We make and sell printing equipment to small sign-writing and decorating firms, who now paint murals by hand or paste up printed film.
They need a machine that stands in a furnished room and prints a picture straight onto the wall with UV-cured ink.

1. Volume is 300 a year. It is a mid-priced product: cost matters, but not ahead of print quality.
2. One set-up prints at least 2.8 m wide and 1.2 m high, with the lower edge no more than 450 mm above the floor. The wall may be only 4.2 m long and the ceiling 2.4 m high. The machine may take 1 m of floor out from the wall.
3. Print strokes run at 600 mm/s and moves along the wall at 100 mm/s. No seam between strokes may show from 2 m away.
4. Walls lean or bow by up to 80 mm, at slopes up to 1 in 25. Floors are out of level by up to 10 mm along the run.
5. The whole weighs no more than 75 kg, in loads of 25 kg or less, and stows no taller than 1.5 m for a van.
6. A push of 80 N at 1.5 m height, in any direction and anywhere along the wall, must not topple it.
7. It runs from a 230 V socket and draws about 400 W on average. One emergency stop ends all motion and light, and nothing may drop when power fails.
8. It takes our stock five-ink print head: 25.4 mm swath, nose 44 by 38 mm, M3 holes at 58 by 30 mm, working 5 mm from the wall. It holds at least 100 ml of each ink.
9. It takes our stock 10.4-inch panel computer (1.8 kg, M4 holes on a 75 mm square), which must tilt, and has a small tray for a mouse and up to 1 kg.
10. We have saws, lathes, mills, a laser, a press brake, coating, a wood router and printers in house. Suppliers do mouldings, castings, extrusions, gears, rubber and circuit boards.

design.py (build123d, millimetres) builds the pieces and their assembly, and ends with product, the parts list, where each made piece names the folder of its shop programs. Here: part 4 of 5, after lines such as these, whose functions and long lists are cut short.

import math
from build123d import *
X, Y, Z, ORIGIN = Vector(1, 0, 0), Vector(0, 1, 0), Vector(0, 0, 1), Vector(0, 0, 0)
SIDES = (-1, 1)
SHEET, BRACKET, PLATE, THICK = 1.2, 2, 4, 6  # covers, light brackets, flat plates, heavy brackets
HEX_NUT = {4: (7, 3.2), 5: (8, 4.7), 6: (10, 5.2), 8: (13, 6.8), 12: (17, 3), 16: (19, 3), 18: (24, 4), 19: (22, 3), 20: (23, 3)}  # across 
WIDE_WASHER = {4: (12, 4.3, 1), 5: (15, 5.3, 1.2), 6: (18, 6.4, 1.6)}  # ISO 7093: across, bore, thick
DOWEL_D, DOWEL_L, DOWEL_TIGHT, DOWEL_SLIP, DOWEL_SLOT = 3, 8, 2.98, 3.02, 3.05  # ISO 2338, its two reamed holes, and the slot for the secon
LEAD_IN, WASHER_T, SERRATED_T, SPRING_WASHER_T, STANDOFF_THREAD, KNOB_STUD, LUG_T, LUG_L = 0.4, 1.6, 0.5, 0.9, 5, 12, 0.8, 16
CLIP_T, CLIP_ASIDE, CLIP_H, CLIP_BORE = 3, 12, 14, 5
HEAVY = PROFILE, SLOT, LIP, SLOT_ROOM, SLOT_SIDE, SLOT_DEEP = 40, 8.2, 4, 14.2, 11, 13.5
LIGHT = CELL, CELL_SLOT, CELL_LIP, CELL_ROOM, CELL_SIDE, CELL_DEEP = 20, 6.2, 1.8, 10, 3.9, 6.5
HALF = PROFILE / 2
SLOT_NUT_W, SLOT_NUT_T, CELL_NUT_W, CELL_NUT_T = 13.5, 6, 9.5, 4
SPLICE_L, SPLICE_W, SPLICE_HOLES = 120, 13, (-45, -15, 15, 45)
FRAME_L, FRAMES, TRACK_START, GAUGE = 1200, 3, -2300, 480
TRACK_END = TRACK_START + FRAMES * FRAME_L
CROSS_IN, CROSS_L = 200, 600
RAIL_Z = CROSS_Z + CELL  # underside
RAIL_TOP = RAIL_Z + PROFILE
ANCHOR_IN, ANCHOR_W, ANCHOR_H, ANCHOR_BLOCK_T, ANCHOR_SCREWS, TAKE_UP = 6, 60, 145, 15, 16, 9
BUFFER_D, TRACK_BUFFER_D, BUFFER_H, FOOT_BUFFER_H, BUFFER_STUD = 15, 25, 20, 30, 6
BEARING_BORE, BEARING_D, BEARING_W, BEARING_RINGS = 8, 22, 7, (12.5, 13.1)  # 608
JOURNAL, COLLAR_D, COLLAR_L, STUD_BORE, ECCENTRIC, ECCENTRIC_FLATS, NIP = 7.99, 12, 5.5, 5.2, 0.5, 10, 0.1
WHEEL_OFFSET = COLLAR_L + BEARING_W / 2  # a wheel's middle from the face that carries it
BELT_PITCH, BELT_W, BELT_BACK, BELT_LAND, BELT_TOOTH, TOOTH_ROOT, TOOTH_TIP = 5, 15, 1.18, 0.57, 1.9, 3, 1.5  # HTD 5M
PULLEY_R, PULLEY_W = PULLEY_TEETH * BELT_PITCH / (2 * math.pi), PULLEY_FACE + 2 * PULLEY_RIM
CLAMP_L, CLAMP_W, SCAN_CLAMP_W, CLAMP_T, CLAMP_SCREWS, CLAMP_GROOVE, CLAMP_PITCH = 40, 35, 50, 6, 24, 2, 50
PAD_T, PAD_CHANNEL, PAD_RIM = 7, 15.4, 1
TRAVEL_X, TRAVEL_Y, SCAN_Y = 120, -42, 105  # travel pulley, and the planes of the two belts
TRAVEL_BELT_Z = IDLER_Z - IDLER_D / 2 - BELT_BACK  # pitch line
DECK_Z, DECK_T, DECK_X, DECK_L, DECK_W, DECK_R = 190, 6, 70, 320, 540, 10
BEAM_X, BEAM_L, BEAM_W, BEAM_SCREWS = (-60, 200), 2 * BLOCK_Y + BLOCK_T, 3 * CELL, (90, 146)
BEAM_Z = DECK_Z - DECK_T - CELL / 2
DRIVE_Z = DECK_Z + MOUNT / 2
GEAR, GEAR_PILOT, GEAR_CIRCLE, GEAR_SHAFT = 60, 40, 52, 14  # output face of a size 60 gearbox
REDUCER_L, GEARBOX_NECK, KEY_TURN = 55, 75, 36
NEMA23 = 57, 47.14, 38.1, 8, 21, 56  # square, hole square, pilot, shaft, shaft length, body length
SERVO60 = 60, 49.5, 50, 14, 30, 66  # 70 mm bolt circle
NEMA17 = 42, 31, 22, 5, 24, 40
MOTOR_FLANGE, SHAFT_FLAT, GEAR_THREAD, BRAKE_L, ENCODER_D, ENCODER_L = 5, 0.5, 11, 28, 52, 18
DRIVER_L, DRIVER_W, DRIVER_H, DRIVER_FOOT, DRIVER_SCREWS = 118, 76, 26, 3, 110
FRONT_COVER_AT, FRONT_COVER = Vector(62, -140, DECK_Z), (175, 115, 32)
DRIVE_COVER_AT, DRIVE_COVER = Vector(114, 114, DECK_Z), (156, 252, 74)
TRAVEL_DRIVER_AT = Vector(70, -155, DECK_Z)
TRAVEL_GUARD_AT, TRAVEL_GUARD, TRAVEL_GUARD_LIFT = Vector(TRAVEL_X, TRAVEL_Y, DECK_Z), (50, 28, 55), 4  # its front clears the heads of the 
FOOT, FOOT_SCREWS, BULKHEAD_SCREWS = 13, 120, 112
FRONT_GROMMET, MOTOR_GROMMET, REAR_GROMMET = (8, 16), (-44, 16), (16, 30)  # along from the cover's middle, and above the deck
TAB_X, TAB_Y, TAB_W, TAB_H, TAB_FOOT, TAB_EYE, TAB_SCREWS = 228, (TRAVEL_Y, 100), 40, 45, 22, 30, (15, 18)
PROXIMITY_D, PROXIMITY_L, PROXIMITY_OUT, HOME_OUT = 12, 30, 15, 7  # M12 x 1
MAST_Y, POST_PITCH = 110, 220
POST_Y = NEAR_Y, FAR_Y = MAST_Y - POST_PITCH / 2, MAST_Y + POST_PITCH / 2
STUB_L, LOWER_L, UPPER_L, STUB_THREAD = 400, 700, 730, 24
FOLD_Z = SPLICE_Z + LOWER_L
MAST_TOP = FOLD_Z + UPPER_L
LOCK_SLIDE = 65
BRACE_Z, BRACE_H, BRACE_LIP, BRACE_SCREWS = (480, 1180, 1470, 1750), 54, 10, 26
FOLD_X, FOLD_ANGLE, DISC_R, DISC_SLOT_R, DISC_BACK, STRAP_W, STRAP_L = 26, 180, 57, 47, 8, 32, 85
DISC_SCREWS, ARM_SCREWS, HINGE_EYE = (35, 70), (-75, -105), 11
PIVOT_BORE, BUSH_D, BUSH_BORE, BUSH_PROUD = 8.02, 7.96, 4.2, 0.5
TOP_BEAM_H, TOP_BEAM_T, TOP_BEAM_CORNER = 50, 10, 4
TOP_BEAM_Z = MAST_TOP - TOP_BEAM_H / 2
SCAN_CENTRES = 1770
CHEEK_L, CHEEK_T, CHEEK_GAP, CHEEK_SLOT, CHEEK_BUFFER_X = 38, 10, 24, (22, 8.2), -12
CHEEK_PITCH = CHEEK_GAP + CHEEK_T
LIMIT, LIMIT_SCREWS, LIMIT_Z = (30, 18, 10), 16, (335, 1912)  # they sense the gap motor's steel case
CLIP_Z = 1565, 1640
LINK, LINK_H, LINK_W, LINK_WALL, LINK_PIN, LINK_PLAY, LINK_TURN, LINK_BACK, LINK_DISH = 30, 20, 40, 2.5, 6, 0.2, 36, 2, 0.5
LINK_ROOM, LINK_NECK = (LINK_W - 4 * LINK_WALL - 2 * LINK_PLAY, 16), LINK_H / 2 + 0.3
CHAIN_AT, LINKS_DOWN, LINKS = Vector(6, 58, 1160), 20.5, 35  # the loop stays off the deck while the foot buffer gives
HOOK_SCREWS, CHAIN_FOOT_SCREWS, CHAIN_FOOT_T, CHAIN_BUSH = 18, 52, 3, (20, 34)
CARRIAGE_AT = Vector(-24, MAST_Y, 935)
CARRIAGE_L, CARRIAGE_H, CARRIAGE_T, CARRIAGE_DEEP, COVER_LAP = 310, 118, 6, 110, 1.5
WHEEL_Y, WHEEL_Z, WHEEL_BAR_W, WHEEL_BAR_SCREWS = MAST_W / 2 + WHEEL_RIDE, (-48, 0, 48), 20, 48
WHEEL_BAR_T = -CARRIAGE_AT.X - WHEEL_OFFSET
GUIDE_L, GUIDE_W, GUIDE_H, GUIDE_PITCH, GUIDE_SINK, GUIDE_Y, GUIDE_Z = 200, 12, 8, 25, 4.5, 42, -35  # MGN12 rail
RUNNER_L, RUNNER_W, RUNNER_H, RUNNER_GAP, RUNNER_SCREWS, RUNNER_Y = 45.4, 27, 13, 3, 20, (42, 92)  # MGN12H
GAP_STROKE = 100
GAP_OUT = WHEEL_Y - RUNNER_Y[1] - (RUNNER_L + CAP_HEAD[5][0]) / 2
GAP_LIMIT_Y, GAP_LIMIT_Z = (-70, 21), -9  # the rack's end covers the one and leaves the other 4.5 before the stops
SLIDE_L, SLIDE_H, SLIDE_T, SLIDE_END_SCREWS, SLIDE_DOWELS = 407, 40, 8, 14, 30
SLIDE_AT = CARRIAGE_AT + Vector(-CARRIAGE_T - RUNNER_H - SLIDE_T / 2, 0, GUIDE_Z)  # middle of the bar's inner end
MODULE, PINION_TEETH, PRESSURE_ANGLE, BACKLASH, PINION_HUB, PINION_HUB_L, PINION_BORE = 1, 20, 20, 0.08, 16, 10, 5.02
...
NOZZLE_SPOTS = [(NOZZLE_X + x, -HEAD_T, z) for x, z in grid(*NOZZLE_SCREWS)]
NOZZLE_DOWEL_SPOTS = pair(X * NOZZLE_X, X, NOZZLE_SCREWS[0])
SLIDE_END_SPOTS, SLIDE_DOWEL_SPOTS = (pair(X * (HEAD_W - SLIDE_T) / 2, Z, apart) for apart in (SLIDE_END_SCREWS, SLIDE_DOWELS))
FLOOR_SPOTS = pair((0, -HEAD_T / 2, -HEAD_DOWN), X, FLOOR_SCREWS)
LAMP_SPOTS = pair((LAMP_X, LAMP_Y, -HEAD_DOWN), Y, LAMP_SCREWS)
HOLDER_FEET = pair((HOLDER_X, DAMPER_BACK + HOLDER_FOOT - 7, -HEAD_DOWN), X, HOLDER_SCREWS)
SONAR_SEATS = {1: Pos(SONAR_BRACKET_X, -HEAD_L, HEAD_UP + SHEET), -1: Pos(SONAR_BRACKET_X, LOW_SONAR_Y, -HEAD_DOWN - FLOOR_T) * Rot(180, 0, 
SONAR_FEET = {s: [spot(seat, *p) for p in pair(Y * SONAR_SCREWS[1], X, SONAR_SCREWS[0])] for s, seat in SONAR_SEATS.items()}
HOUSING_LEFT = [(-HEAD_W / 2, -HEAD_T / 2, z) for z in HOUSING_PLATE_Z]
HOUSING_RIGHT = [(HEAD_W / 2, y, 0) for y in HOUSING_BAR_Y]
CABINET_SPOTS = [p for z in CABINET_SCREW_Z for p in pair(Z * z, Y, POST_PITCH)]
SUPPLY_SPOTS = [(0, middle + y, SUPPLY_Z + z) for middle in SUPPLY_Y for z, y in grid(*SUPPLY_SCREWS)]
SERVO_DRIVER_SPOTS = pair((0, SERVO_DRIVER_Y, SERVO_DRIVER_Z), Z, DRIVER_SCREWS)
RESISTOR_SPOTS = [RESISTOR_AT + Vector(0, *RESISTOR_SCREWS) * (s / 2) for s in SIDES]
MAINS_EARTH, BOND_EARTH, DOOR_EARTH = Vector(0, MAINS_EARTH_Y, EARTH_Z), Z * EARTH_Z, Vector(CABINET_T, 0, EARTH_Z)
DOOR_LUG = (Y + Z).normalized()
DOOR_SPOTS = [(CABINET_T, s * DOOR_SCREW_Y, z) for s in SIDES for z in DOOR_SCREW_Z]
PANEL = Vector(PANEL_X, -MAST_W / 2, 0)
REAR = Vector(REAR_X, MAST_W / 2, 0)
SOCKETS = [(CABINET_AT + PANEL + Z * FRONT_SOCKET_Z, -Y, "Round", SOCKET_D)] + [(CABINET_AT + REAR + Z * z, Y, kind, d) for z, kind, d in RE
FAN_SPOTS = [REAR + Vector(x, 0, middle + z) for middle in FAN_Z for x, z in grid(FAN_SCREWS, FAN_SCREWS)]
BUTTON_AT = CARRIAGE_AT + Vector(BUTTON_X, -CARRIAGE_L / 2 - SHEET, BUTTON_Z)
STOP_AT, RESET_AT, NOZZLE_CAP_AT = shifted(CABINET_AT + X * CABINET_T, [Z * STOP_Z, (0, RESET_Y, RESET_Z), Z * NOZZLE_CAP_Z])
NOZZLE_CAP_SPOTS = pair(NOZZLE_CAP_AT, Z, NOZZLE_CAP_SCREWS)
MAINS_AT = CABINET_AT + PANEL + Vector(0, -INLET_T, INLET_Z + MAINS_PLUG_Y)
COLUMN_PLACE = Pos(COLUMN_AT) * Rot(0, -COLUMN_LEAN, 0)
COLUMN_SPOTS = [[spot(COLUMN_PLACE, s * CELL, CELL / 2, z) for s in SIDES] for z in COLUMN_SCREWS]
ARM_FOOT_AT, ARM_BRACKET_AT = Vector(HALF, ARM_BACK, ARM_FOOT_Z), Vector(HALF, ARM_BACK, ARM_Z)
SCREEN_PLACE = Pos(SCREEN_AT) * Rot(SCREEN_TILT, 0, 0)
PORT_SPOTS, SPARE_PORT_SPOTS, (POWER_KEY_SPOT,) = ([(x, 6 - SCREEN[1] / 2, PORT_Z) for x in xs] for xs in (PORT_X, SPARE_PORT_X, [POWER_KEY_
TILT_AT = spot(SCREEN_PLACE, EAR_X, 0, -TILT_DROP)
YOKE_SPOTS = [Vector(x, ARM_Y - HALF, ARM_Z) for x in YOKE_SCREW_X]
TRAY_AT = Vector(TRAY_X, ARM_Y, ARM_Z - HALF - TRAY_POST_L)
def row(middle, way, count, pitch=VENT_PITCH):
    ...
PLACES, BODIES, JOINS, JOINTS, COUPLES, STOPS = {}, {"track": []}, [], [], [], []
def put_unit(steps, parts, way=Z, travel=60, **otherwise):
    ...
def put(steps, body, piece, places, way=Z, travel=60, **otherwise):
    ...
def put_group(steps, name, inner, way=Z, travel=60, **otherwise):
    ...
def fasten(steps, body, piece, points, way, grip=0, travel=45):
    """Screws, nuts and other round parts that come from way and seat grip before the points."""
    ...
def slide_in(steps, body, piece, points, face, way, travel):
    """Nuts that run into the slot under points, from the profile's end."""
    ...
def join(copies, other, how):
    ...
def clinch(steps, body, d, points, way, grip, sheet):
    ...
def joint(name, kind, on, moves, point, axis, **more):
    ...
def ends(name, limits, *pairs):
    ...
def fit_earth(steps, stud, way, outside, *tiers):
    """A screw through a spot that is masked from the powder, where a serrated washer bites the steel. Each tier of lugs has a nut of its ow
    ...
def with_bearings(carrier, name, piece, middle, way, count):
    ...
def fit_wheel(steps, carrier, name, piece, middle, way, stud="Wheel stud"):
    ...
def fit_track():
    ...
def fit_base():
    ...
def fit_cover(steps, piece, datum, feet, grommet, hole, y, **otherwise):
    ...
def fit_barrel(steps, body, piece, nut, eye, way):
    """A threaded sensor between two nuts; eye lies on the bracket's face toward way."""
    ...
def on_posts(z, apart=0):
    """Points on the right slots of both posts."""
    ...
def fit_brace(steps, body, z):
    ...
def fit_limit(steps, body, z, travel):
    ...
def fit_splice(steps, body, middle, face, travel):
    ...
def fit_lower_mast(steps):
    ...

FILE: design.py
def fit_upper_mast(steps):
    inner = [(Vector(0, NEAR_Y + HALF, FOLD_Z), Y), (Vector(0, FAR_Y - HALF, FOLD_Z), -Y)]
    for face, way in inner:
        slide_in(steps, "base", "Slot nut M6", [face + Z * z for z in ARM_SCREWS], way, Z, 130)
    posts = put(steps, "leaf", "Upper post", [Pos(0, y, FOLD_Z) for y in POST_Y])
    for (face, way), side, y, post in zip(inner, ("near", "far"), POST_Y, posts):
        def layer(k, point):
            return at(point + way * (k + 0.5) * PLATE + Y * PLATE / 2, -Y)

        pivot = face + X * FOLD_X
        slide_in(steps, "leaf", "Slot nut M6", [face + Z * z for z in DISC_SCREWS], way, Z, UPPER_L)
        plate, = put(steps, "leaf", "Hinge disc", [layer(0, pivot)], way)
        fasten(steps, "leaf", "Button screw M6x16", [face + Z * z for z in DISC_SCREWS], way, PLATE)
        put(steps, "base", "Hinge spacer", [layer(0, face + Z * sum(ARM_SCREWS) / 2)], way)
        put(steps, "base", "Hinge arm", [layer(1, pivot)], way)
        fasten(steps, "base", "Button screw M6x20", [face + Z * z for z in ARM_SCREWS], way, 2 * PLATE)
        fasten(steps, "leaf", "Pivot bush", [pivot], way, PLATE)
        fasten(steps, "leaf", "Wide washer", [pivot], way, 2 * PLATE + BUSH_PROUD)
        fasten(steps, "leaf", "Button screw M4x10", [pivot], way, 2 * PLATE + BUSH_PROUD + WIDE_WASHER[4][2])
        eye = pivot + Vector(FOLD_CLAMP[0], 0, FOLD_CLAMP[1])
        clamp, = fasten(steps, "base", "Cap screw M6x20", [eye], -way)
        fasten(steps, "base", "Washer M6", [eye], way, 2 * PLATE)
        fasten(steps, "base", "Lock nut", [eye], way, 2 * PLATE + WASHER_T)
        lock, seam = f"{side} lock", Vector(-HALF, y, FOLD_Z)
        reach = (SPLICE_L + SLOT_NUT_W) / 2
        low, = slide_in(steps, "base", "Slot nut M6", [seam - Z * reach], -X, Z, UPPER_L + SPLICE_L)
        fasten(steps, "base", "Set screw M6x10", [seam - Z * reach], -X, 10 - SLOT_DEEP)
        bar, screws = fit_splice(steps, lock, seam, -X, UPPER_L + SPLICE_L)
        high, = slide_in(steps, "leaf", "Slot nut M6", [seam + Z * (reach + LOCK_SLIDE)], -X, Z, UPPER_L)
        fasten(steps, "leaf", "Set screw M6x10", [seam + Z * (reach + LOCK_SLIDE)], -X, 10 - SLOT_DEEP)
        joint(lock, "slide", "leaf", lock, seam + X * LIP, Z, range=ends(lock, (0, LOCK_SLIDE), [bar, low], [bar, high]), holds_by=[screws[-1], post])
    hinge = Vector(FOLD_X, MAST_Y, FOLD_Z)
    knee = CABINET_AT + Vector(CABINET_T, 0, CABINET_H - CABINET_CUT[1]) - hinge
    rest = FOLD_ANGLE - math.degrees(math.atan2(knee.X, -knee.Z) - math.asin((FOLD_X - HALF) / knee.length))
    # The carriage is run down onto its foot buffer first, so that nothing hangs on the belt or pulls at the leaf
    joint("fold", "hinge", "base", "leaf", hinge, Y, range=ends("fold", (0, rest), [plate, clamp], [posts[0], "Cabinet door-1"]),
          after={"near lock": LOCK_SLIDE, "far lock": LOCK_SLIDE, "scan": SCAN_RANGE[0], **chain_bends(SCAN_RANGE[0] / (2 * LINK))}, holds_by=[plate, "Hinge arm-2"])
    fit_limit(steps, "leaf", LIMIT_Z[1], 120)
    clips = [Vector(HALF, FAR_Y, z) for z in CLIP_Z]
    slide_in(steps, "leaf", "Slot nut M6", on_posts(BRACE_Z[2], BRACE_SCREWS), X, Z, UPPER_L)
    slide_in(steps, "leaf", "Slot nut M4", clips, X, Z, UPPER_L)
    rests = on_posts(MAST_TOP - TOP_BEAM_H - WIDE_WASHER[6][0] / 2)  # two washers on which the top beam stands while it is screwed on
    slide_in(steps, "leaf", "Slot nut M6", on_posts(BRACE_Z[3], BRACE_SCREWS) + rests + on_posts(TOP_BEAM_Z, BRACE_SCREWS), X, Z, UPPER_L)
    fasten(steps, "leaf", "Wide washer M6", rests, X)
    fasten(steps, "leaf", "Button screw M6x12", rests, X, WIDE_WASHER[6][2])
    for z in BRACE_Z[2:]:
        fit_brace(steps, "leaf", z)
    put(steps, "leaf", "Cable clip", [at(p, X, -Y) for p in clips], X)
    fasten(steps, "leaf", "Button screw M4x12", clips, X, CLIP_T)
    put_group(steps, "top beam", fit_top_beam(), X)
    fasten(steps, "leaf", "Cap screw M6x16", on_posts(TOP_BEAM_Z, BRACE_SCREWS), X, TOP_BEAM_T - 6)


def fit_top_beam():
    axle, fork = Vector(0, SCAN_Y, DRIVE_Z + SCAN_CENTRES), Vector(0, SCAN_Y, TOP_BEAM_Z)
    idler, steps = with_bearings("leaf", "top idler", "Top idler", axle, Y, 2)
    put(steps, "leaf", "Idler axle", [at(axle, -Y)], Y)
    for s in SIDES:
        fasten(steps, "leaf", "Idler spacer", [axle], Y * s, BEARING_W)
        put(steps, "leaf", "Fork cheek", [at(fork + Y * s * CHEEK_PITCH / 2, -Y)], Y * s)
    fasten(steps, "leaf", "Cap screw M4x35", pair(fork, Y, CHEEK_PITCH), Z, TOP_BEAM_H / 2)
    put(steps, "leaf", "Top beam", [at((HALF, MAST_Y, TOP_BEAM_Z), X)], X)
    fasten(steps, "leaf", "Cap screw M5x16", [fork + Vector(HALF, y, z) for y, z in grid(CHEEK_PITCH, BRACE_SCREWS)], X, TOP_BEAM_T - 5)
    fasten(steps, "leaf", "Buffer", [fork + Vector(CHEEK_BUFFER_X, CHEEK_PITCH / 2, 0)], -Z, TOP_BEAM_H / 2)
    under = fork - Z * (TOP_BEAM_H / 2)
    put(steps, "leaf", "Top guard", [Pos(under)], -Z)
    fasten(steps, "leaf", "Button screw M4x8", shifted(under, TOP_GUARD_SPOTS), -Z, BRACKET)
    COUPLES.append({"follows": "top idler", "drive": "scan pulley", "ratio": 1, "between": [idler, "Drive pulley-2"], "belt": "Scan belt-1"})
    return steps


def fit_scan_belt(steps):
    middle, land = Vector(CARRIAGE_AT.X, SCAN_Y, CARRIAGE_AT.Z), BELT_LAND - PULLEY_R - CARRIAGE_AT.X
    put(steps, "carriage", "Belt pad", [at(p, X, Z) for p in pair(middle, Z, CLAMP_PITCH)], X)
    put(steps, "base", "Scan belt", [at((0, SCAN_Y, DRIVE_Z + SCAN_CENTRES / 2), -Y)], in_place="threaded")
    clamp, = put(steps, "carriage", "Belt clamp", [at(middle + X * land, -X, Z)], -Y, 40)
    fasten(steps, "carriage", "Cap screw M4x20", shifted(CARRIAGE_AT, CLAMP_SPOTS), X, land + CLAMP_T)
    COUPLES.append({"follows": "scan pulley", "drive": "scan", "ratio": math.degrees(1 / PULLEY_R), "between": ["Drive pulley-2", clamp], "belt": "Scan belt-1"})


def fit_head():
    steps, datum = [], Pos(HEAD_AT)
    put(steps, "head", "Head floor", [datum])
    plate, = put(steps, "head", "Head plate", [datum])
    for points, out in ((SLIDE_DOWEL_SPOTS, DOWEL_L / 2), (NOZZLE_DOWEL_SPOTS, NOZZLE_FLANGE)):
        join(fasten(steps, "head", "Dowel pin", shifted(HEAD_AT, points), -Y, HEAD_T + out - DOWEL_L), plate, "press")
    fasten(steps, "head", "Cap screw M4x16", shifted(HEAD_AT, FLOOR_SPOTS), -Z, FLOOR_T)
    fit_sonar(steps, -1)
    fasten(steps, "head", "Standoff M4x35", shifted(HEAD_AT, LAMP_SPOTS), -Z, FLOOR_T)
    lamp = datum * Pos(LAMP_X, LAMP_Y, -HEAD_DOWN - FLOOR_T - LAMP_STANDOFF)
    put_unit(steps, [("head", "UV lamp", lamp), ("head", "Lamp window", lamp * at((0, LAMP[1] / 2 - 2, -LAMP[2] / 2), Y))], -Z)
    fasten(steps, "head", "Cap screw M4x45", shifted(HEAD_AT, LAMP_SPOTS), -Z, FLOOR_T + LAMP_STANDOFF + LAMP[2], 55)
    posts = shifted(HEAD_AT + HEAD_BOARD_AT, HEAD_HOLES)
    fasten(steps, "head", "Standoff M3x6", posts, Z)
    put(steps, "head", "Head board", [datum * Pos(HEAD_BOARD_AT + Z * HEAD_STANDOFF)])
    fasten(steps, "head", "Button screw M3x6", posts, Z, HEAD_STANDOFF + BOARD_T)
    seat = HEAD_AT + Vector(NOZZLE_X, -HEAD_T, 0)
    head, = fasten(steps, "head", "Print head", [seat], -Y)
    fasten(steps, "head", "Cap screw M3x10", shifted(HEAD_AT, NOZZLE_SPOTS), -Y, NOZZLE_FLANGE)
    join(fasten(steps, "head", "Damper", row(seat, Z, TANKS, DAMPER_PITCH), -Y, NOZZLE_BODY), head, "press")  # each seals on its spike with an O-ring of its own
    put(steps, "head", "Damper holder", [datum], X, 8)
    fasten(steps, "head", "Button screw M3x6", shifted(HEAD_AT, HOLDER_FEET), Z, BRACKET)
    return steps


def sonar_eye(side, x):
    """A hole of the upper or lower bracket, on its face toward the wall."""
    return HEAD_AT + spot(SONAR_SEATS[side], x, BRACKET if side > 0 else 0, SONAR_EYE)


def fit_sonar(steps, side):
    put(steps, "head", "Sonar bracket", [Pos(HEAD_AT) * SONAR_SEATS[side]], Z * side)
    fasten(steps, "head", "Button screw M3x6", shifted(HEAD_AT, SONAR_FEET[side]), Z * side, BRACKET)
    fit_barrel(steps, "head", "Sonar", "Panel nut M18", sonar_eye(side, SONAR_X), Y)


def fit_carriage_cover():
    steps, datum = [], Pos(CARRIAGE_AT)
    cover, = put(steps, "carriage", "Carriage cover", [datum])
    clinch(steps, "carriage", 3, shifted(CARRIAGE_AT, TANK_BOX_SPOTS + HATCH_SPOTS), X, SHEET, cover)
    clinch(steps, "carriage", 3, shifted(CARRIAGE_AT, LID_FOOT_SPOTS), -Z, SHEET, cover)
    clinch(steps, "carriage", 4, pair(CARRIAGE_AT + CHAIN_FOOT, Y, CHAIN_FOOT_SCREWS), Z, SHEET, cover)
    fasten(steps, "carriage", "Edge trim", [CARRIAGE_AT + Vector(CABLE_WINDOW_X, CARRIAGE_L / 2, 0)], Y, SHEET)
    fasten(steps, "carriage", "Lit button", [BUTTON_AT], -Y)
    fasten(steps, "carriage", "Panel nut M19", [BUTTON_AT], Y, SHEET)
    fasten(steps, "carriage", "Cable clip", [CARRIAGE_AT + LAMP_CLIP], Z, SHEET)
    fasten(steps, "carriage", "Button screw M4x8", [CARRIAGE_AT + LAMP_CLIP], -Z)
    fasten(steps, "carriage", "Nut M4", [CARRIAGE_AT + LAMP_CLIP], Z, SHEET + CLIP_T)
    put(steps, "carriage", "Stirrer", [datum * Pos(TANK_X, TANK_Y[-1], CARRIAGE_H / 2)], -Z)
    fasten(steps, "carriage", "Button screw M3x6", shifted(CARRIAGE_AT, STIRRER_SPOTS), Z)
    return steps


def fit_print_board():
    """The transistors are screwed to the bridge first and soldered after, so that their leads carry no strain."""
    steps, eyes = [], shifted(CARRIAGE_AT, TRANSISTOR_SPOTS)
    put(steps, "carriage", "Heat bridge", [Pos(CARRIAGE_AT + BRIDGE_AT)])
    soldered = [name for kind, eye in zip(("NPN", "NPN", "PNP"), eyes) for name in put(steps, "carriage", f"Power transistor {kind}", [Pos(eye)])]
    fasten(steps, "carriage", "Cap screw M3x10", eyes, Z, TRANSISTOR_TAB)
    board, = put(steps, "carriage", "Print board", [Pos(CARRIAGE_AT) * PRINT_BOARD_SEAT * Pos(0, 0, PRINT_STANDOFF)], -X)
    join(soldered + put(steps, "carriage", "USB socket", [USB_PLACE], -X), board, "solder")
    return steps

def fit_carriage():
    steps, datum = [], Pos(CARRIAGE_AT)
    plate, = put(steps, "carriage", "Carriage plate", [datum])
    join(fasten(steps, "carriage", "Dowel pin", shifted(CARRIAGE_AT, GUIDE_DOWEL_SPOTS), -X), plate, "press")
    join(fasten(steps, "carriage", "Plate grommet", [CARRIAGE_AT + Vector(0, PINION_Y, MOTOR_LEAD_Z)], X), plate, "press")
    put(steps, "carriage", "Wheel bar", [datum * at(Y * s * WHEEL_Y, X, Z) for s in SIDES], X)
    bar_screws = fasten(steps, "carriage", "Cap screw M5x16", shifted(CARRIAGE_AT, WHEEL_BAR_SPOTS), -X)
    for number, (s, z) in enumerate([(s, z) for s in SIDES for z in WHEEL_Z], 1):
        middle = CARRIAGE_AT + Vector(WHEEL_BAR_T + WHEEL_OFFSET, s * WHEEL_Y, z + ECCENTRIC * (s > 0))
        fit_wheel(steps, "carriage", f"wheel {number}", "White wheel" if z else "Black wheel", middle, X, "Eccentric stud" if s > 0 else "Wheel stud")
    put_unit(steps, [("carriage", "Guide rail", datum * at((INSIDE, GUIDE_Y, GUIDE_Z), -X))], -X)
    fasten(steps, "carriage", "Cap screw M3x8", shifted(CARRIAGE_AT, GUIDE_SPOTS), -X, GUIDE_H - GUIDE_SINK)
    (outer,), (inner,) = [put(steps, "head", "Guide runner", [datum * at((INSIDE, y, GUIDE_Z), -X)], -Y, y - GUIDE_Y + GUIDE_L / 2 + RUNNER_W) for y in RUNNER_Y[::-1]]
    stop, = fasten(steps, "carriage", "Cap screw M5x6", shifted(CARRIAGE_AT, [GAP_STOP_SPOT]), -X)
    put(steps, "carriage", "Limit sensor", [datum * at((INSIDE, y, GAP_LIMIT_Z), -X) for y in GAP_LIMIT_Y], -X)
    fasten(steps, "carriage", "Button screw M3x14", shifted(CARRIAGE_AT, GAP_LIMIT_SPOTS), -X, LIMIT[2])
    motor = CARRIAGE_AT + Vector(0, PINION_Y, PINION_Z)
    put_unit(steps, [("carriage", "Gap motor", at(motor, -X, -Y)), ("gap pinion", "Gap rotor", at(motor, -X, -Y))], X)
    fasten(steps, "carriage", "Cap screw M3x10", shifted(CARRIAGE_AT, GAP_MOTOR_SPOTS), -X)
    pinion = motor + X * (INSIDE - RUNNER_H - SLIDE_T)
    put(steps, "gap pinion", "Gap pinion", [at(pinion, X)], -X)
    fasten(steps, "gap pinion", "Set screw M3x6", [pinion + X * (SLIDE_T + PINION_HUB_L / 2)], Z, NEMA17[3] / 2 - SHAFT_FLAT + 6)
    slide = []
    put(slide, "head", "Slide bar", [Pos(SLIDE_AT)])
    put(slide, "head", "Gap rack", [Pos(SLIDE_AT + Z * SLIDE_H / 2)])
    fasten(slide, "head", "Button screw M3x16", [SLIDE_AT + Y * y for y in RACK_SCREWS], Z, SLIDE_H / 2 + RACK_H)
    put_group(steps, "slide", slide, -X)
    fasten(steps, "head", "Cap screw M3x8", shifted(SLIDE_AT, RUNNER_SPOTS), -X, -3)  # tightened with a strip of paper in the mesh; the hatch gives on them
    joint("gap", "slide", "carriage", "head", SLIDE_AT + Y * RUNNER_Y[0], Y, range=ends("gap", (GAP_OUT - GAP_STROKE, GAP_OUT), [inner, stop], [outer, bar_screws[2]]))
    joint("gap pinion", "hinge", "carriage", "gap pinion", pinion, X)
    COUPLES.append({"follows": "gap pinion", "drive": "gap", "ratio": math.degrees(1 / PINION_R), "between": ["Gap pinion-1", "Gap rack-1"]})
    posts = [spot(datum * PRINT_BOARD_SEAT, x, y, 0) for x, y in PRINT_HOLES]
    fasten(steps, "carriage", "Standoff M3x30", posts, -X)
    put_group(steps, "print board", fit_print_board(), -X)
    fasten(steps, "carriage", "Cap screw M4x16", shifted(CARRIAGE_AT, BRIDGE_SPOTS), X, CARRIAGE_T)
    fasten(steps, "carriage", "Button screw M3x6", posts, -X, PRINT_STANDOFF + BOARD_T)
    join(put(steps, "carriage", "USB plug", [USB_PLACE], -X), "USB socket-1", "press")  # plugged in
    put_group(steps, "carriage cover", fit_carriage_cover(), -X, CARRIAGE_DEEP + 10)
    for s in SIDES:
        fasten(steps, "carriage", "Button screw M3x8", shifted(CARRIAGE_AT, COVER_SPOTS[s]), Z * s, SHEET)
    panel, box = [], []
    put(panel, "carriage", "Carriage panel", [datum])
    put(panel, "carriage", "Display", [datum * at((-CARRIAGE_DEEP, 0, DISPLAY_Z), -X, -Y)], X)
    fasten(panel, "carriage", "Button screw M3x6", shifted(CARRIAGE_AT, DISPLAY_SPOTS), -X, SHEET)
    put_group(steps, "carriage panel", panel, -X)
    fasten(steps, "carriage", "Button screw M3x6", shifted(CARRIAGE_AT, HATCH_SPOTS), -X, SHEET)
    wall, = put(box, "carriage", "Tank box", [datum])
    clinch(box, "carriage", 3, shifted(CARRIAGE_AT, LID_SKIRT_SPOTS), X, SHEET, wall)
    put_group(steps, "tank box", box, -X)
    fasten(steps, "carriage", "Button screw M3x6", shifted(CARRIAGE_AT, TANK_BOX_SPOTS), -X, SHEET)
    tanks = [CARRIAGE_AT + Vector(TANK_X, y, COVER_TOP) for y in TANK_Y]
    white = fasten(steps, "carriage", "Ink tank", tanks, Z, 0, TANK_H + OUTLET_L)[-1]
    join(fasten(steps, "carriage", "Stir bar", tanks[-1:], Z, TANK_WALL + STIR_BAR_D / 2, TANK_H + TANK_NECK_H), white, "rests")
    put(steps, "carriage", "Tank lid", [datum], Z, TANK_H + TANK_NECK_H)
    fasten(steps, "carriage", "Button screw M3x6", shifted(CARRIAGE_AT, LID_SKIRT_SPOTS), -X, SHEET)
    fasten(steps, "carriage", "Button screw M3x6", shifted(CARRIAGE_AT, LID_FOOT_SPOTS), Z, SHEET)
    fasten(steps, "carriage", "Tank cap", tanks, Z, TANK_H + TANK_NECK_H)
    put_group(steps, "head", fit_head(), Y, HEAD_L)
    fasten(steps, "head", "Button screw M4x20", shifted(HEAD_AT, SLIDE_END_SPOTS), Y)
    hood = []
    housing, = put(hood, "head", "Head housing", [Pos(HEAD_AT)])
    clinch(hood, "head", 3, shifted(HEAD_AT, SONAR_FEET[1]), -Z, SHEET, housing)
    fit_sonar(hood, 1)
    fit_barrel(hood, "head", "Cross laser", "Panel nut M12", sonar_eye(1, LASER_X), Y)
    put_group(steps, "head housing", hood, Z, HEAD_L + 10)
    fasten(steps, "head", "Button screw M3x8", shifted(HEAD_AT, HOUSING_LEFT), -X, SHEET)
    fasten(steps, "head", "Button screw M3x8", shifted(HEAD_AT, HOUSING_RIGHT), X, SHEET)
    return steps


def fit_cabinet():
    steps, datum = [], Pos(CABINET_AT)
    panel, rear = CABINET_AT + PANEL, CABINET_AT + REAR
    shell, = put(steps, "base", "Cabinet", [datum])
    clinch(steps, "base", 4, shifted(CABINET_AT, DOOR_SPOTS), -X, 2 * SHEET, shell)
    clinch(steps, "base", 3, pair(panel + Z * INLET_Z, X, INLET_SCREWS), Y, SHEET, shell)
    clinch(steps, "base", 3, shifted(CABINET_AT, RESISTOR_SPOTS), -X, 0, shell)
    posts = [spot(datum * POWER_BOARD_SEAT, x, y, 0) for x, y in POWER_HOLES]
    join(put(steps, "base", "Clinch standoff", [at(p, X) for p in posts], -X), shell, "press")
    for point, way, kind, d in SOCKETS:
        put(steps, "base", f"{kind} socket", [at(point, way)], -way, 30)
        fasten(steps, "base", f"Panel nut M{d}", [point], way)
    for piece, y in zip(("Supply 24 V", "Supply 48 V"), SUPPLY_Y):
        put(steps, "base", piece, [datum * at((SHEET, y, SUPPLY_Z), X, Z)], path=[X * 2 * POWER_STANDOFF, Z * CABINET_H])
    fasten(steps, "base", "Button screw M4x6", shifted(CABINET_AT, SUPPLY_SPOTS), -X)
    put(steps, "base", "Servo driver", [datum * at((SHEET, SERVO_DRIVER_Y, SERVO_DRIVER_Z), X, Z)], X, CABINET_T)
    fasten(steps, "base", "Button screw M4x8", shifted(CABINET_AT, SERVO_DRIVER_SPOTS), X, SHEET + DRIVER_FOOT)
    fasten(steps, "base", "Nut M4", shifted(CABINET_AT, SERVO_DRIVER_SPOTS), -X)
    fasten(steps, "base", "Braking resistor", [CABINET_AT + RESISTOR_AT], X, SHEET, CABINET_T)
    fasten(steps, "base", "Button screw M3x6", shifted(CABINET_AT, RESISTOR_SPOTS), X, SHEET + RESISTOR_FOOT)
    put(steps, "base", "Power board", [datum * POWER_BOARD_SEAT * Pos(0, 0, POWER_STANDOFF)], X, CABINET_T)
    fasten(steps, "base", "Button screw M3x6", posts, X, POWER_STANDOFF + BOARD_T)
    fit_earth(steps, CABINET_AT + MAINS_EARTH, X, None, [Z], [Y])
    fit_earth(steps, CABINET_AT + BOND_EARTH, X, -Z, [-Y, Y, DOOR_LUG])
    join(fasten(steps, "base", "Rocker switch", [panel + Z * z for z in ROCKER_Z], -Y), shell, "snap")
    join(fasten(steps, "base", "Pilot lamp", [panel + Z * PILOT_Z], -Y), shell, "snap")
    fasten(steps, "base", "Mains inlet", [panel + Z * INLET_Z], -Y)
    fasten(steps, "base", "Button screw M3x8", pair(panel + Z * INLET_Z, X, INLET_SCREWS), -Y, INLET_T)
    fasten(steps, "base", "Fan", [rear + Z * z for z in FAN_Z], -Y, SHEET)
    fasten(steps, "base", "Button screw M3x8", shifted(CABINET_AT, FAN_SPOTS), Y)
    return steps


def hang_cabinet(steps):
    """Four studs, locked against the slots' floors, carry the spacers and the cabinet while its nuts go on."""
    fasten(steps, "base", "Set screw M6x45", [p for z in CABINET_SCREW_Z for p in on_posts(CABINET_AT.Z + z)], X, CABINET_STUD - SLOT_DEEP)
    put(steps, "base", "Cabinet spacer", [at(p, -X) for p in shifted(CABINET_AT, CABINET_SPOTS)], X)
    put_group(steps, "cabinet", fit_cabinet(), X, 100)
    fasten(steps, "base", "Flange nut M6", shifted(CABINET_AT, CABINET_SPOTS), X, SHEET, CABINET_T + 40)
    door, cap = [], []
    sheet, = put(door, "base", "Cabinet door", [Pos(CABINET_AT)])
    clinch(door, "base", 3, NOZZLE_CAP_SPOTS, -X, SHEET, sheet)
    fasten(door, "base", "Stop button", [STOP_AT], X)
    fasten(door, "base", "Reset button", [RESET_AT], X)
    fasten(door, "base", "Panel nut M16", [STOP_AT, RESET_AT], -X, SHEET)
    fit_earth(door, CABINET_AT + DOOR_EARTH, -X, None, [Y])
    put_group(steps, "door", door, X, 100)
    fasten(steps, "base", "Button screw M4x6", shifted(CABINET_AT, DOOR_SPOTS), X)
    plate, = fasten(cap, "base", "Nozzle cap", [NOZZLE_CAP_AT], X, CAP_SEAL_T)
    join(put(cap, "base", "Cap seal", [at(NOZZLE_CAP_AT, X)], -X), plate, "glue")
    put_group(steps, "nozzle cap", cap, X)
    fasten(steps, "base", "Thumb screw", NOZZLE_CAP_SPOTS, X, CAP_SEAL_T + BRACKET)
    for point, way, kind, _ in SOCKETS:
        fasten(steps, "base", f"{kind} plug", [point], way)
    join(fasten(steps, "base", "Mains plug", [MAINS_AT], -Y), "Mains inlet-1", "press")  # plugged in, and held by its contacts
    put(steps, "track", "Wall plug", [at(WALL_PLUG_AT, -X)])  # in use it sits in a wall socket


def fit_chain(steps):
    bodies = ["base"] + [f"link {k}" for k in range(1, LINKS + 1)]
    headings = [90] + chain_headings()
    put(steps, "base", "Chain hook", [Pos(CHAIN_AT) * Rot(0, 90, 0)], -X)
    fasten(steps, "base", "Button screw M4x8", pair((HALF, CHAIN_AT.Y, BRACE_Z[1]), Y, HOOK_SCREWS), X, BRACKET)
    foot, = put(steps, "carriage", "Chain foot", [Pos(CHAIN_PINS[-1]) * Rot(0, 270, 0)], -Z)
    fasten(steps, "carriage", "Button screw M4x8", pair(CARRIAGE_AT + CHAIN_FOOT, Y, CHAIN_FOOT_SCREWS), -Z, CHAIN_FOOT_T)
    join(put(steps, "carriage", "Cable tie", [Pos(CHAIN_TIE)], in_place="tied"), foot, "tie")
    for k in range(LINKS):  # each link's cheeks are sprung open over the pins of the one before; its stops are not drawn
        bent = headings[k + 1] - headings[k]
        put(steps, bodies[k + 1], "Chain link", [Pos(CHAIN_PINS[k]) * Rot(0, headings[k + 1], 0)], in_place="opened")
        joint(bodies[k + 1], "hinge", bodies[k], bodies[k + 1], CHAIN_PINS[k], Y, range=[-LINK_BACK - bent, LINK_TURN - bent], limp=True)


def fit_travel_belt(steps):
    places = [at((TRACK_START + CROSS_IN, TRAVEL_Y, RAIL_Z), Z, -X), at((TRACK_END - CROSS_IN, TRAVEL_Y, RAIL_Z), Z, X)]
    reach, land, buffers = CROSS_IN - ANCHOR_IN, TRAVEL_BELT_Z - BELT_LAND - RAIL_Z, []
    grip = reach - TAKE_UP - CLAMP_L / 2
    for place, out in zip(places, (-X, X)):
        feet = pair(place.position, X, CELL)
        put(steps, "track", "Belt anchor", [place])
        fasten(steps, "track", "Button screw M5x12", feet, Z, THICK)
        draw = pair(spot(place, reach, 0, land - ANCHOR_BLOCK_T / 2), Y, ANCHOR_SCREWS)
        fasten(steps, "track", "Cap screw M5x25", draw, out, THICK)
        fasten(steps, "track", "Nut M5", draw, -out)
        put(steps, "track", "Anchor block", [place * Pos(grip, 0, land)], -out)
        buffers += fasten(steps, "track", "Track buffer", [spot(place, reach, 0, BEAM_Z - RAIL_Z)], -out)
    put_unit(steps, [("track", "Travel belt", at((TRACK_START + ANCHOR_IN + TAKE_UP, TRAVEL_Y, TRAVEL_BELT_Z), -Y)),
                     ("base", "Travel belt loop", at((TRAVEL_X, TRAVEL_Y, DRIVE_Z), -Y))], in_place="threaded")
    put(steps, "base", "Travel guard", [Pos(TRAVEL_GUARD_AT)])
    fasten(steps, "base", "Button screw M4x6", shifted(TRAVEL_GUARD_AT, TRAVEL_GUARD_FEET), Z, SHEET)
    backs = [spot(place, grip, 0, land + BELT_LAND + BELT_BACK - NIP) for place in places]
    put(steps, "track", "Belt pad", [at(p + Z * PAD_T, -Z) for p in backs], Z, 25)
    fasten(steps, "track", "Cap screw M4x20", [p for middle in backs for p in pair(middle, Y, CLAMP_SCREWS)], Z, PAD_T)
    free = ANCHOR_IN + BUFFER_H + BEAM_W / 2
    limits = ends("travel", (TRACK_START + free - BEAM_X[0], TRACK_END - free - BEAM_X[1]), ["Deck beam-1", buffers[0]], ["Deck beam-2", buffers[1]])
    joint("travel", "slide", "track", "base", (DECK_X, 0, RAIL_TOP), X, range=limits)  # its rollers stand in the rails' top slots, and its claws hold it down
    COUPLES.append({"follows": "travel pulley", "drive": "travel", "ratio": -math.degrees(1 / PULLEY_R), "between": ["Drive pulley-1", "Anchor block-1"], "belt": "Travel belt loop-1"})


def fit_screen_arm():
    steps, lean = [], Plane(COLUMN_PLACE).z_dir
    backs = [Vector(x, ARM_BACK, ARM_Z) for x in ARM_SCREW_X]
    put(steps, "base", "Side arm", [at((ARM_X, ARM_Y, ARM_Z), X)])
    for points, face in ((backs, Y), (YOKE_SPOTS, -Y), ([TRAY_AT + Z * TRAY_POST_L], -Z)):
        slide_in(steps, "base", "Slot nut M6", points, face, X, ARM_L)
    put(steps, "base", "Arm bracket", [Pos(ARM_BRACKET_AT)], Y)
    fasten(steps, "base", "Button screw M6x16", backs, Y, THICK)
    put(steps, "base", "Arm column", [COLUMN_PLACE], -Y)
    slide_in(steps, "base", "Small slot nut M5", COLUMN_SPOTS[1] + COLUMN_SPOTS[0], Y, -lean, COLUMN_L)
    put(steps, "base", "Arm foot", [Pos(ARM_FOOT_AT)], Y)
    fasten(steps, "base", "Button screw M5x12", COLUMN_SPOTS[1] + COLUMN_SPOTS[0], Y, THICK)
    fronts = [spot(COLUMN_PLACE, s * CELL, -CELL / 2, COLUMN_FRONT_SCREWS) for s in SIDES]
    slide_in(steps, "base", "Small slot nut M5", fronts, -Y, -lean, COLUMN_L / 2)
    fasten(steps, "base", "Cap screw M5x6", fronts, -Y)
    put(steps, "base", "Screen yoke", [Pos(TILT_AT)], -Y)
    fasten(steps, "base", "Button screw M6x16", YOKE_SPOTS, -Y, THICK)
    post, = put(steps, "base", "Tray post", [Pos(TRAY_AT)], -Z)
    pin, = put(steps, "base", "Spring pin", [Pos(TRAY_AT + Vector(TRAY_PIN_R, 0, -TRAY_PIN_OUT))], -Z)
    join([pin], post, "press")
    tray, = put(steps, "tray", "Tray", [Pos(TRAY_AT)], -Z)
    washer, = fasten(steps, "base", "Friction washer", [TRAY_AT], -Z, TRAY_SPIGOT_L - FRICTION_T)
    fasten(steps, "base", "Tray cap", [TRAY_AT], -Z, TRAY_SPIGOT_L)
    fasten(steps, "base", "Cap screw M6x70", [TRAY_AT], -Z, TRAY_SPIGOT_L + TRAY_CAP_T - TRAY_CAP_SINK, 80)
    joint("tray", "hinge", "base", "tray", TRAY_AT, Z, range=ends("tray", (0, TRAY_SWING), [tray, pin], [tray, pin]), holds_by=[washer, tray])
    return steps


def fit_screen(steps):
    put_group(steps, "screen arm", fit_screen_arm(), X)
    fasten(steps, "base", "Button screw M6x16", [p for z in (ARM_FOOT_Z, ARM_Z) for p in on_posts(z, ARM_POST_SCREWS)[:2]], X, THICK)
    screen = []
    computer, glass, key = put_unit(screen, [("screen", "Computer", SCREEN_PLACE), ("screen", "Screen glass", SCREEN_PLACE * Pos(0, 0, SCREEN[2] - 2)),
                                             ("screen", "Power key", SCREEN_PLACE * at(POWER_KEY_SPOT, -Y))])
    join([glass], computer, "glue")
    join([key], computer, "press")
    back = -Plane(SCREEN_PLACE).z_dir
    put(screen, "screen", "Screen plate", [SCREEN_PLACE], back)
    fasten(screen, "screen", "Button screw M4x12", [spot(SCREEN_PLACE, x, y, 0) for x, y in grid(VESA, VESA)], back, THICK)
    put_group(steps, "screen", screen, -back)
    fasten(steps, "screen", "Tilt bush", [TILT_AT], X)
    fasten(steps, "screen", "Button screw M5x12", [TILT_AT], X, THICK + BUSH_PROUD)
    knob, = fasten(steps, "screen", "Star knob", [TILT_AT + back * TILT_SLOT_R], X, THICK)
    join(fasten(steps, "screen", "Lead plug", [spot(SCREEN_PLACE, *p) for p in PORT_SPOTS], -Plane(SCREEN_PLACE).y_dir), computer, "press")  # plugged in
    joint("tilt", "hinge", "base", "screen", TILT_AT, X, range=ends("tilt", TILT_RANGE, [knob, "Screen yoke-1"], [knob, "Screen yoke-1"]), holds_by=[knob, "Screen yoke-1"])


def fit_printer():
    steps = []
    put_group(steps, "track", fit_track())
    put_group(steps, "base", fit_base(), X, TRACK_END + DECK_L / 2)  # rolled on from the track's end, before the belt anchors close it
    fit_lower_mast(steps)
    put_group(steps, "carriage", fit_carriage(), Z, LOWER_L)
    fit_upper_mast(steps)
    fit_scan_belt(steps)
    joint("scan", "slide", "base", "carriage", (0, MAST_Y, CARRIAGE_AT.Z), Z, range=ends("scan", SCAN_RANGE, ["Carriage cover-1", "Foot buffer-1"], ["Belt clamp-1", "Buffer-1"]))
    fit_chain(steps)
    hang_cabinet(steps)
    fit_cover(steps, "Drive cover", DRIVE_COVER_AT, DRIVE_FEET, "Rear grommet", REAR_GROMMET, DRIVE_COVER[1] / 2, path=[Z * 4, Y * (DRIVE_COVER[1] + PLUG_L + FOOT)])
    fit_travel_belt(steps)
    fit_screen(steps)
    return steps


def scan_stroke(first, last):
    """The carriage runs at 600 mm/s while the chain's loop rolls from one link to the next."""
    way = 1 if last > first else -1
    return [{"move": {"scan": 2 * LINK * rolled, **chain_bends(rolled)}, "seconds": 0.1, "steady": True} for rolled in range(first + way, last + way, way)]


CABLES = []
CORD, LIVE, NEUTRAL, EARTH, PLUS = "black rubber", "brown plastic", "blue plastic", "#8cb020 plastic", "red plastic"
FINE_D, CORE_D, THIN_D = 1.6, 2.6, 3
CHAIN_LANES = {"USB": (4.5, -8), "power": (7, 0), "signals": (6, 8)}  # diameter and place across the chain
CHAIN_CREST, CHAIN_DROP_X = 1240, 52
DOOR_LOOP, PANEL_LOOP = Vector(24, 0, -140), Y * 80  # depth of the service loops behind the cabinet's door and the carriage's panel
REAR_SOCKETS = {name: CABINET_AT + REAR + Z * z for name, (z, _, _) in REAR_PANEL.items()}


def run(body, *corners, r=22):
    """A run on one body: straight from corner to corner, each corner rounded to r or as far as there is room."""
    corners = [Vector(c) for c in corners]
    legs = [b - a for a, b in zip(corners, corners[1:])]
    turns = [0] + [math.tan(math.radians(a.get_angle(b)) / 2) for a, b in zip(legs, legs[1:])] + [0]
    room = [leg.length / max(a + b, 1e-6) for leg, a, b in zip(legs, turns, turns[1:])]
    cuts = [turn * min(r, a, b) for turn, a, b in zip(turns, [r] + room, room + [r])]
    through = []
    for k, leg in enumerate(legs):
        way, free = leg.normalized(), leg.length - cuts[k] - cuts[k + 1]
        marks = [corners[k] + way * cuts[k], corners[k + 1] - way * cuts[k + 1]]
        through += [[body, p, way] for p in (marks if free > 1 else marks[:1] if k == 0 else marks[1:])]
    return through


def cable(d, finish, *runs):
    CABLES.append({"d": d, "finish": finish, "through": [point for part in runs for point in part]})


def lead_out(point, way, length):
    """A terminal and the corner straight before it."""
    return [Vector(point), Vector(point) + way * length]


def lead_in(point, way, length):
    return lead_out(point, way, length)[::-1]


def service_loop(start, end, depth):
    """A U of slack between two lists of corners, so that a cover comes away far enough to be unplugged."""
    return [*start, start[-1] + depth, end[0] + depth, *end]


def power_plug(name, aside=0, rise=0):
    x, y = POWER_PLUGS[name]
    return spot(Pos(CABINET_AT) * POWER_BOARD_SEAT, x + aside, y, POWER_STANDOFF + BOARD_T + rise)


def print_plug(name, aside=0, rise=0):
    x, y = PRINT_PLUGS[name]
    return spot(Pos(CARRIAGE_AT) * PRINT_BOARD_SEAT, x + aside, y, PRINT_STANDOFF + BOARD_T + rise)


def head_plug(name, aside, rise):
    x, y = HEAD_PLUGS[name]
    return HEAD_AT + HEAD_BOARD_AT + Vector(x + aside, y, HEAD_STANDOFF + BOARD_T + rise)


def supply_terminal(supply, number):
    """1 live, 2 neutral, 3 earth, 4 to 6 minus, 7 to 9 plus."""
    return CABINET_AT + Vector(SHEET + SUPPLY_STEP_H + 2, SUPPLY_Y[supply] + (number - 5) * TERMINAL_PITCH, SUPPLY_Z + (SUPPLY[0] - SUPPLY_STEP) / 2)


def rear_plug(name, length, aside=ORIGIN):
    return lead_out(REAR_SOCKETS[name] + Y * PLUG_L + aside, Y, length)

def wire_cabinet():
    def panel(z, x=0):
        return CABINET_AT + PANEL + Vector(x, PANEL_DEEP, z)

    def socket(name, length):
        return lead_in(REAR_SOCKETS[name] - Y * SOCKET_DEEP, -Y, length)

    def driver(z):
        return CABINET_AT + Vector(SHEET + 20, SERVO_DRIVER_Y + 5 - DRIVER_W / 2, SERVO_DRIVER_Z + z)

    def wire(d, finish, *corners):
        cable(d, finish, run("base", *corners, r=4 * d))

    for number, colour, x in ((1, LIVE, 8), (2, NEUTRAL, -8)):
        first = supply_terminal(0, number)
        wire(CORE_D, colour, *lead_out(panel(INLET_Z + 4, x), Y, 11), *lead_in(panel(ROCKER_Z[0] - 5, x), Y, 11))
        wire(CORE_D, colour, *lead_out(panel(ROCKER_Z[0] + 5, x), Y, first.Y), (118, first.Y, 767), (118, first.Y, 545), *lead_in(first, Z, 26))
    for number, colour in enumerate((LIVE, NEUTRAL, EARTH), 1):
        first, second = supply_terminal(0, number), supply_terminal(1, number)
        wire(CORE_D, colour, first, *[p + Vector(12 + 4 * number, 0, z) for p, z in ((first, 0), (first, 24), (second, 24), (second, 0))], second)
    mains, bond = shifted(CABINET_AT + X * (SHEET + SERRATED_T + 2), [MAINS_EARTH, BOND_EARTH])
    wire(CORE_D, EARTH, *lead_out(panel(INLET_Z - 8), Y, 11), *lead_in(mains + Z * LUG_L, Z, 40))
    wire(CORE_D, EARTH, *lead_out(mains + Vector(LUG_T + SPRING_WASHER_T + HEX_NUT[4][1], LUG_L, 0), Y, 20), *lead_in(bond - Y * LUG_L, -Y, 20))
    wire(CORE_D, EARTH, *lead_out(bond + Vector(LUG_T, LUG_L, 0), Y, 12), *lead_in(supply_terminal(1, 3), Z, 26))
    wire(CORE_D, EARTH, *lead_out(bond + X * 2 * LUG_T + DOOR_LUG * LUG_L, DOOR_LUG, 12), bond + Vector(6, 92, 20),
         *lead_in(CABINET_AT + DOOR_EARTH + Vector(-SHEET - SERRATED_T - 2, LUG_L, 0), Y, 76))
    for supply, name in enumerate(("24 V", "48 V")):
        for number, colour, aside in ((5, CORD, -2.5), (8, PLUS, 2.5)):
            wire(THIN_D, colour, *lead_out(supply_terminal(supply, number), Z, 4 * number), *lead_in(power_plug(name, aside, 2), -Z, 26 - aside))
    for colour, aside in ((PLUS, -2.5), (CORD, 2.5)):
        terminal, corner = lead_out(power_plug("servo", rise=3) + Z * aside, Y, 16)
        wire(THIN_D, colour, terminal, corner, corner + X * 26, *lead_in(driver(aside - 4), X, 17))
    wire(5, CORD, *lead_out(power_plug("servo signals"), X, 32), *lead_in(driver(8), X, 20))
    wire(6, CORD, *lead_out(driver(-38), X, 40), *socket("motor", 80))
    wire(4.5, CORD, *lead_out(driver(30), X, 42), *socket("encoder", 60))
    wire(3.5, CORD, *lead_out(power_plug("brake"), X, 70), *socket("brake", 70))
    wire(4.5, CORD, *lead_out(power_plug("base sensors"), X, 42), (92, 185, 600), *socket("base sensors", 40))
    front = CABINET_AT + PANEL + Vector(0, SOCKET_DEEP, FRONT_SOCKET_Z)
    wire(4.5, CORD, *lead_out(power_plug("travel"), X, 36), *lead_in(front + Z * 2, Y, 28))
    wire(THIN_D, CORD, *lead_out(power_plug("travel signals"), X, 24), *lead_in(front - Z * 3, Y, 18))
    for s, colour in zip(SIDES, (PLUS, CORD)):
        for z, aside in zip(FAN_Z, (-2.5, 2.5)):
            wire(FINE_D, colour, *lead_out(power_plug("fans") + Z * (aside + s), X, 38), *lead_in(CABINET_AT + REAR + Vector(-18, -SHEET - FAN_T, z + 10 + s), -Y, 20))
        tag = CABINET_AT + RESISTOR_AT + Vector(SHEET + RESISTOR[2] / 2 + 1.5, s * (RESISTOR_TAGS / 2 - 2), 0)
        wire(CORE_D, "white plastic", *lead_out(tag, X, 26 + 3 * s), *lead_in(driver(39 - 2 * s), X, 16 + 3 * s))
        wire(FINE_D, colour, *lead_out(power_plug("pilot") + Z * s, X, 30), *lead_in(panel(PILOT_Z + s), Y, 16))
        for contact in SIDES:
            wire(FINE_D, colour, *service_loop(lead_out(power_plug("stop", 2.5 * s + 1.25 * contact), X, 24),
                                               lead_in(STOP_AT + Vector(-STOP_DEEP, 3 * s, 3 * contact), -X, 17 + 2 * contact), DOOR_LOOP))
        wire(FINE_D, PLUS, *service_loop(lead_out(power_plug("reset", 1.25 * s), X, 26), lead_in(RESET_AT + Vector(-BUTTON_L, 3 * s, 0), -X, 12), DOOR_LOOP))
        wire(CORE_D, PLUS, *lead_out(power_plug("lamp switch") + Z * 2 * s, X, 30), *lead_in(panel(ROCKER_Z[1] + 5 * s), Y, 14))
    for name, plug, d, rise in (("top limit", "top limit", 3.5, 44), ("screen", "screen", 4.5, 42), ("power", "carriage", 7, 60), ("signals", "carriage signals", 6, 70)):
        wire(d, CORD, *lead_out(power_plug(plug), X, rise), *socket(name, 30))


def wire_base():
    front = FRONT_COVER_AT + Vector(FRONT_GROMMET[0], FRONT_COVER[1] / 2, FRONT_GROMMET[1])
    rear = DRIVE_COVER_AT + Vector(REAR_GROMMET[0], DRIVE_COVER[1] / 2, REAR_GROMMET[1])
    right, upper, left = [Vector(x, 0, z) for x, z in (polar(3.6, a) for a in (-30, 90, 210))]  # three cables share a grommet
    terminals = Vector(front.X, TRAVEL_DRIVER_AT.Y + DRIVER_W / 2, front.Z)
    motor = TRAVEL_FLANGE + Y * (REDUCER_L + NEMA23[5])
    for d, start, lane in ((5, motor - Vector(NEMA23[0] / 2, 15, 0), right), (4.5, motor + Vector(-ENCODER_D / 2, 8, 0), left)):
        cable(d, CORD, run("base", start, (front.X + lane.X, start.Y, start.Z), front + lane + Y * 100, front + lane - Y * 11, *lead_in(terminals + lane + X * 5 * lane.X, Y, 8)))
    cable(6, CORD, run("base", *lead_out(CABINET_AT + PANEL + Vector(0, -PLUG_L, FRONT_SOCKET_Z), -Y, 30), (140, -100, 725), (162, -100, 665), (150, -100, 570), (165, -100, 400),
                       (198, -90, 320), (175, -70, 265), front + Vector(0, 24, 50), front + upper + Y * 24, terminals + upper, r=120))
    servo = SCAN_FLANGE + Vector(GEARBOX_NECK + SERVO60[5], GEAR, 0)
    for name, d, start, lane, out in (("motor", 6, servo - X * 20, left, 24), ("brake", 3.5, servo + X * BRAKE_L / 2, upper, 14),
                                      ("encoder", 4.5, servo + Vector(BRAKE_L + 8, (ENCODER_D - GEAR) / 2, 0), right, 34)):
        cable(d, CORD, run("base", *rear_plug(name, out), rear + lane + Y * (PLUG_L + out), rear + lane - Y * 18, *lead_in(start, Y, 15)))
    home, obstacle = (lead_in((TAB_X + out - PROXIMITY_L, y, DECK_Z + TAB_EYE), -X, 13) for y, out in zip(TAB_Y, (HOME_OUT, PROXIMITY_OUT)))
    clip, end = DECK_CLIP + Vector(CLIP_ASIDE, 0, -DECK_T - CLIP_H), spot(END_TAB, PROXIMITY_OUT - PROXIMITY_L, 0, TAB_EYE)
    cable(THIN_D, CORD, run("base", *rear_plug("base sensors", 24, -Z * 2.5), (clip.X, 306, 340), (clip.X, 285, end.Z), (clip.X, 235, end.Z), clip + Y * 12, clip - Y * 12,
                            *lead_in(end, X, clip.X - end.X)))
    cable(THIN_D, CORD, run("base", *rear_plug("base sensors", 14, X * 2), (150, 296, 330), (165, 290, 200), (195, 262, 200), (195, 0, 200), *home, r=40))
    cable(3.5, CORD, run("base", *rear_plug("top limit", 14, X * 2.5), (135, 296, 930), (178, 262, 930), (192, 262, 760), (225, 255, 500), (242, 200, 290), (198, 140, 220), *obstacle, r=120))
    limit = Vector(0, FAR_Y - HALF - LIMIT[2] / 2, LIMIT_Z[0] + LIMIT[0] / 2)
    cable(THIN_D, CORD, run("base", *rear_plug("base sensors", 18, -X * 2), (30, 300, 400), (30, limit.Y, 400), *lead_in(limit, Z, 40)))
    cable(CORE_D, EARTH, run("base", *lead_out(CABINET_AT + BOND_EARTH - Vector(SERRATED_T + 2, 0, LUG_L), -Z, 110), (30, 90, 380), *lead_in(DECK_EARTH + Vector(0, LUG_L, SERRATED_T + 2), Y, 24)))
    cable(7, CORD, run("base", *lead_out(MAINS_AT - Y * PLUG_L, -Y, 40), (75, -130, 520), (75, -235, 340), (62, -305, 225), (62, -320, 120), r=150),
          run("track", (700, -330, 4), (760, -330, 4), (760, -400, 4), (WALL_PLUG_AT.X + 120, WALL_PLUG_AT.Y, 4), *lead_in(WALL_PLUG_AT, X, 30), r=100))


def through_the_chain(name, *approach):
    """From the back of the mast over the brace, down through hook, links and foot, under the cable tie, to the print board."""
    d, aside = CHAIN_LANES[name]
    y, foot = CHAIN_AT.Y + aside, CARRIAGE_AT + CHAIN_FOOT + Y * aside
    links = [[f"link {k + 1}", (a + b) / 2 + Y * aside, (b - a).normalized()] for k, (a, b) in enumerate(zip(CHAIN_PINS, CHAIN_PINS[1:]))]
    tied = Vector(foot.X + (LINK_ROOM[1] - d) / 2, y, CHAIN_TIE.Z)
    plug = lead_in(spot(USB_PLACE, 0, -USB_PLUG_DROP, 1 + USB_PLUG / 2), -Z, 10) if name == "USB" else lead_in(print_plug(name), -X, 30)
    return (run("base", *approach, (CHAIN_DROP_X, y, 1120), (CHAIN_DROP_X, y, CHAIN_CREST), (CHAIN_AT.X, y, CHAIN_CREST), (CHAIN_AT.X, y, CHAIN_AT.Z + LINK / 2), r=80)
            + links + run("carriage", tied - Z * 5, tied + Z * 6, *plug, r=30))


def wire_mast():
    for name, out, z in (("power", 42, 885), ("signals", 52, 915)):
        plug, corner = rear_plug(name, out)
        cable(CHAIN_LANES[name][0], CORD, through_the_chain(name, plug, corner, (corner.X, corner.Y, 800), (60, corner.Y - 40, z + 20)))
    down = -Plane(SCREEN_PLACE).y_dir
    usb, supply = ([["screen", spot(SCREEN_PLACE, *p) + down * LEAD_PLUG_L, down]] for p in PORT_SPOTS)
    cable(CHAIN_LANES["USB"][0], "#50287c plastic", usb, through_the_chain("USB", (-18, -250, 960), (-22, -190, 880), (35, -60, 818), (35, 50, 818), (35, 50, 900)))
    cable(4.5, CORD, supply, run("base", (12, -240, 970), (-8, -170, 840), (26, -70, 806), (26, 312, 806), (98, 312, 785), *rear_plug("screen", 30)[::-1], r=80))
    limit = Vector(0, FAR_Y - HALF - LIMIT[2] / 2, LIMIT_Z[1] - LIMIT[0] / 2)
    low, high = (Vector(HALF + CLIP_H, FAR_Y - CLIP_ASIDE, z) for z in CLIP_Z)
    cable(CLIP_BORE, CORD, run("base", *rear_plug("top limit", 20, -X * 2), (98, 302, 840), (110, 250, 1000), (133, 250, 1200), (133, 250, 1250), r=120),
          run("leaf", (133, 250, 1360), (184, 250, 1440), (110, 250, 1522), low - Z * 50, high + Z * 16, (28, limit.Y - 2, 1685), (0, limit.Y, 1715),
              *[(0, FAR_Y - HALF + LIP, z) for z in (1750, 1845)], *lead_in(limit, -Z, 20), r=38))  # its last stretch lies in the post's slot


def wire_carriage():
    def wire(d, *corners):
        cable(d, CORD, run("carriage", *corners, r=4 * d))

    wire(THIN_D, *lead_out(print_plug("button"), -X, 22), *lead_in(BUTTON_AT + Y * BUTTON_L, Y, 18))
    display = lead_in(CARRIAGE_AT + Vector(DISPLAY_DEEP - CARRIAGE_DEEP, -20, DISPLAY_Z + 10), X, 12)
    wire(THIN_D, *service_loop([*lead_out(print_plug("display"), -X, 22), display[0] + Z * 26], display, PANEL_LOOP))  # the loop lies between ink tubes and panel
    for s in SIDES:
        wire(FINE_D, *lead_out(print_plug("stirrer", s), -X, 21 + s), *lead_in(CARRIAGE_AT + Vector(TANK_X + 11, TANK_Y[-1] - s, CARRIAGE_H / 2 - 10), X, 10 - s))
    hole, motor = CARRIAGE_AT + Vector(0, PINION_Y, MOTOR_LEAD_Z), CARRIAGE_AT + Vector(NEMA17[5] - 8, PINION_Y, PINION_Z + NEMA17[0] / 2)
    wire(THIN_D, *lead_out(print_plug("gap motor"), -X, 18), (-80, 216, hole.Z), (-45, 216, hole.Z), hole - X * 21, (motor.X, motor.Y, hole.Z), motor)
    for y, s in zip(GAP_LIMIT_Y, SIDES):
        sensor, z = CARRIAGE_AT + Vector(INSIDE - LIMIT[2] / 2, y, GAP_LIMIT_Z + LIMIT[1] / 2), 957 + 2 * s
        wire(THIN_D, *lead_out(print_plug("gap limits", -4 * s), -X, 20 + 2 * s), (-82 - 2 * s, -28, z), (-40, -28, z), (sensor.X, sensor.Y, z), sensor)
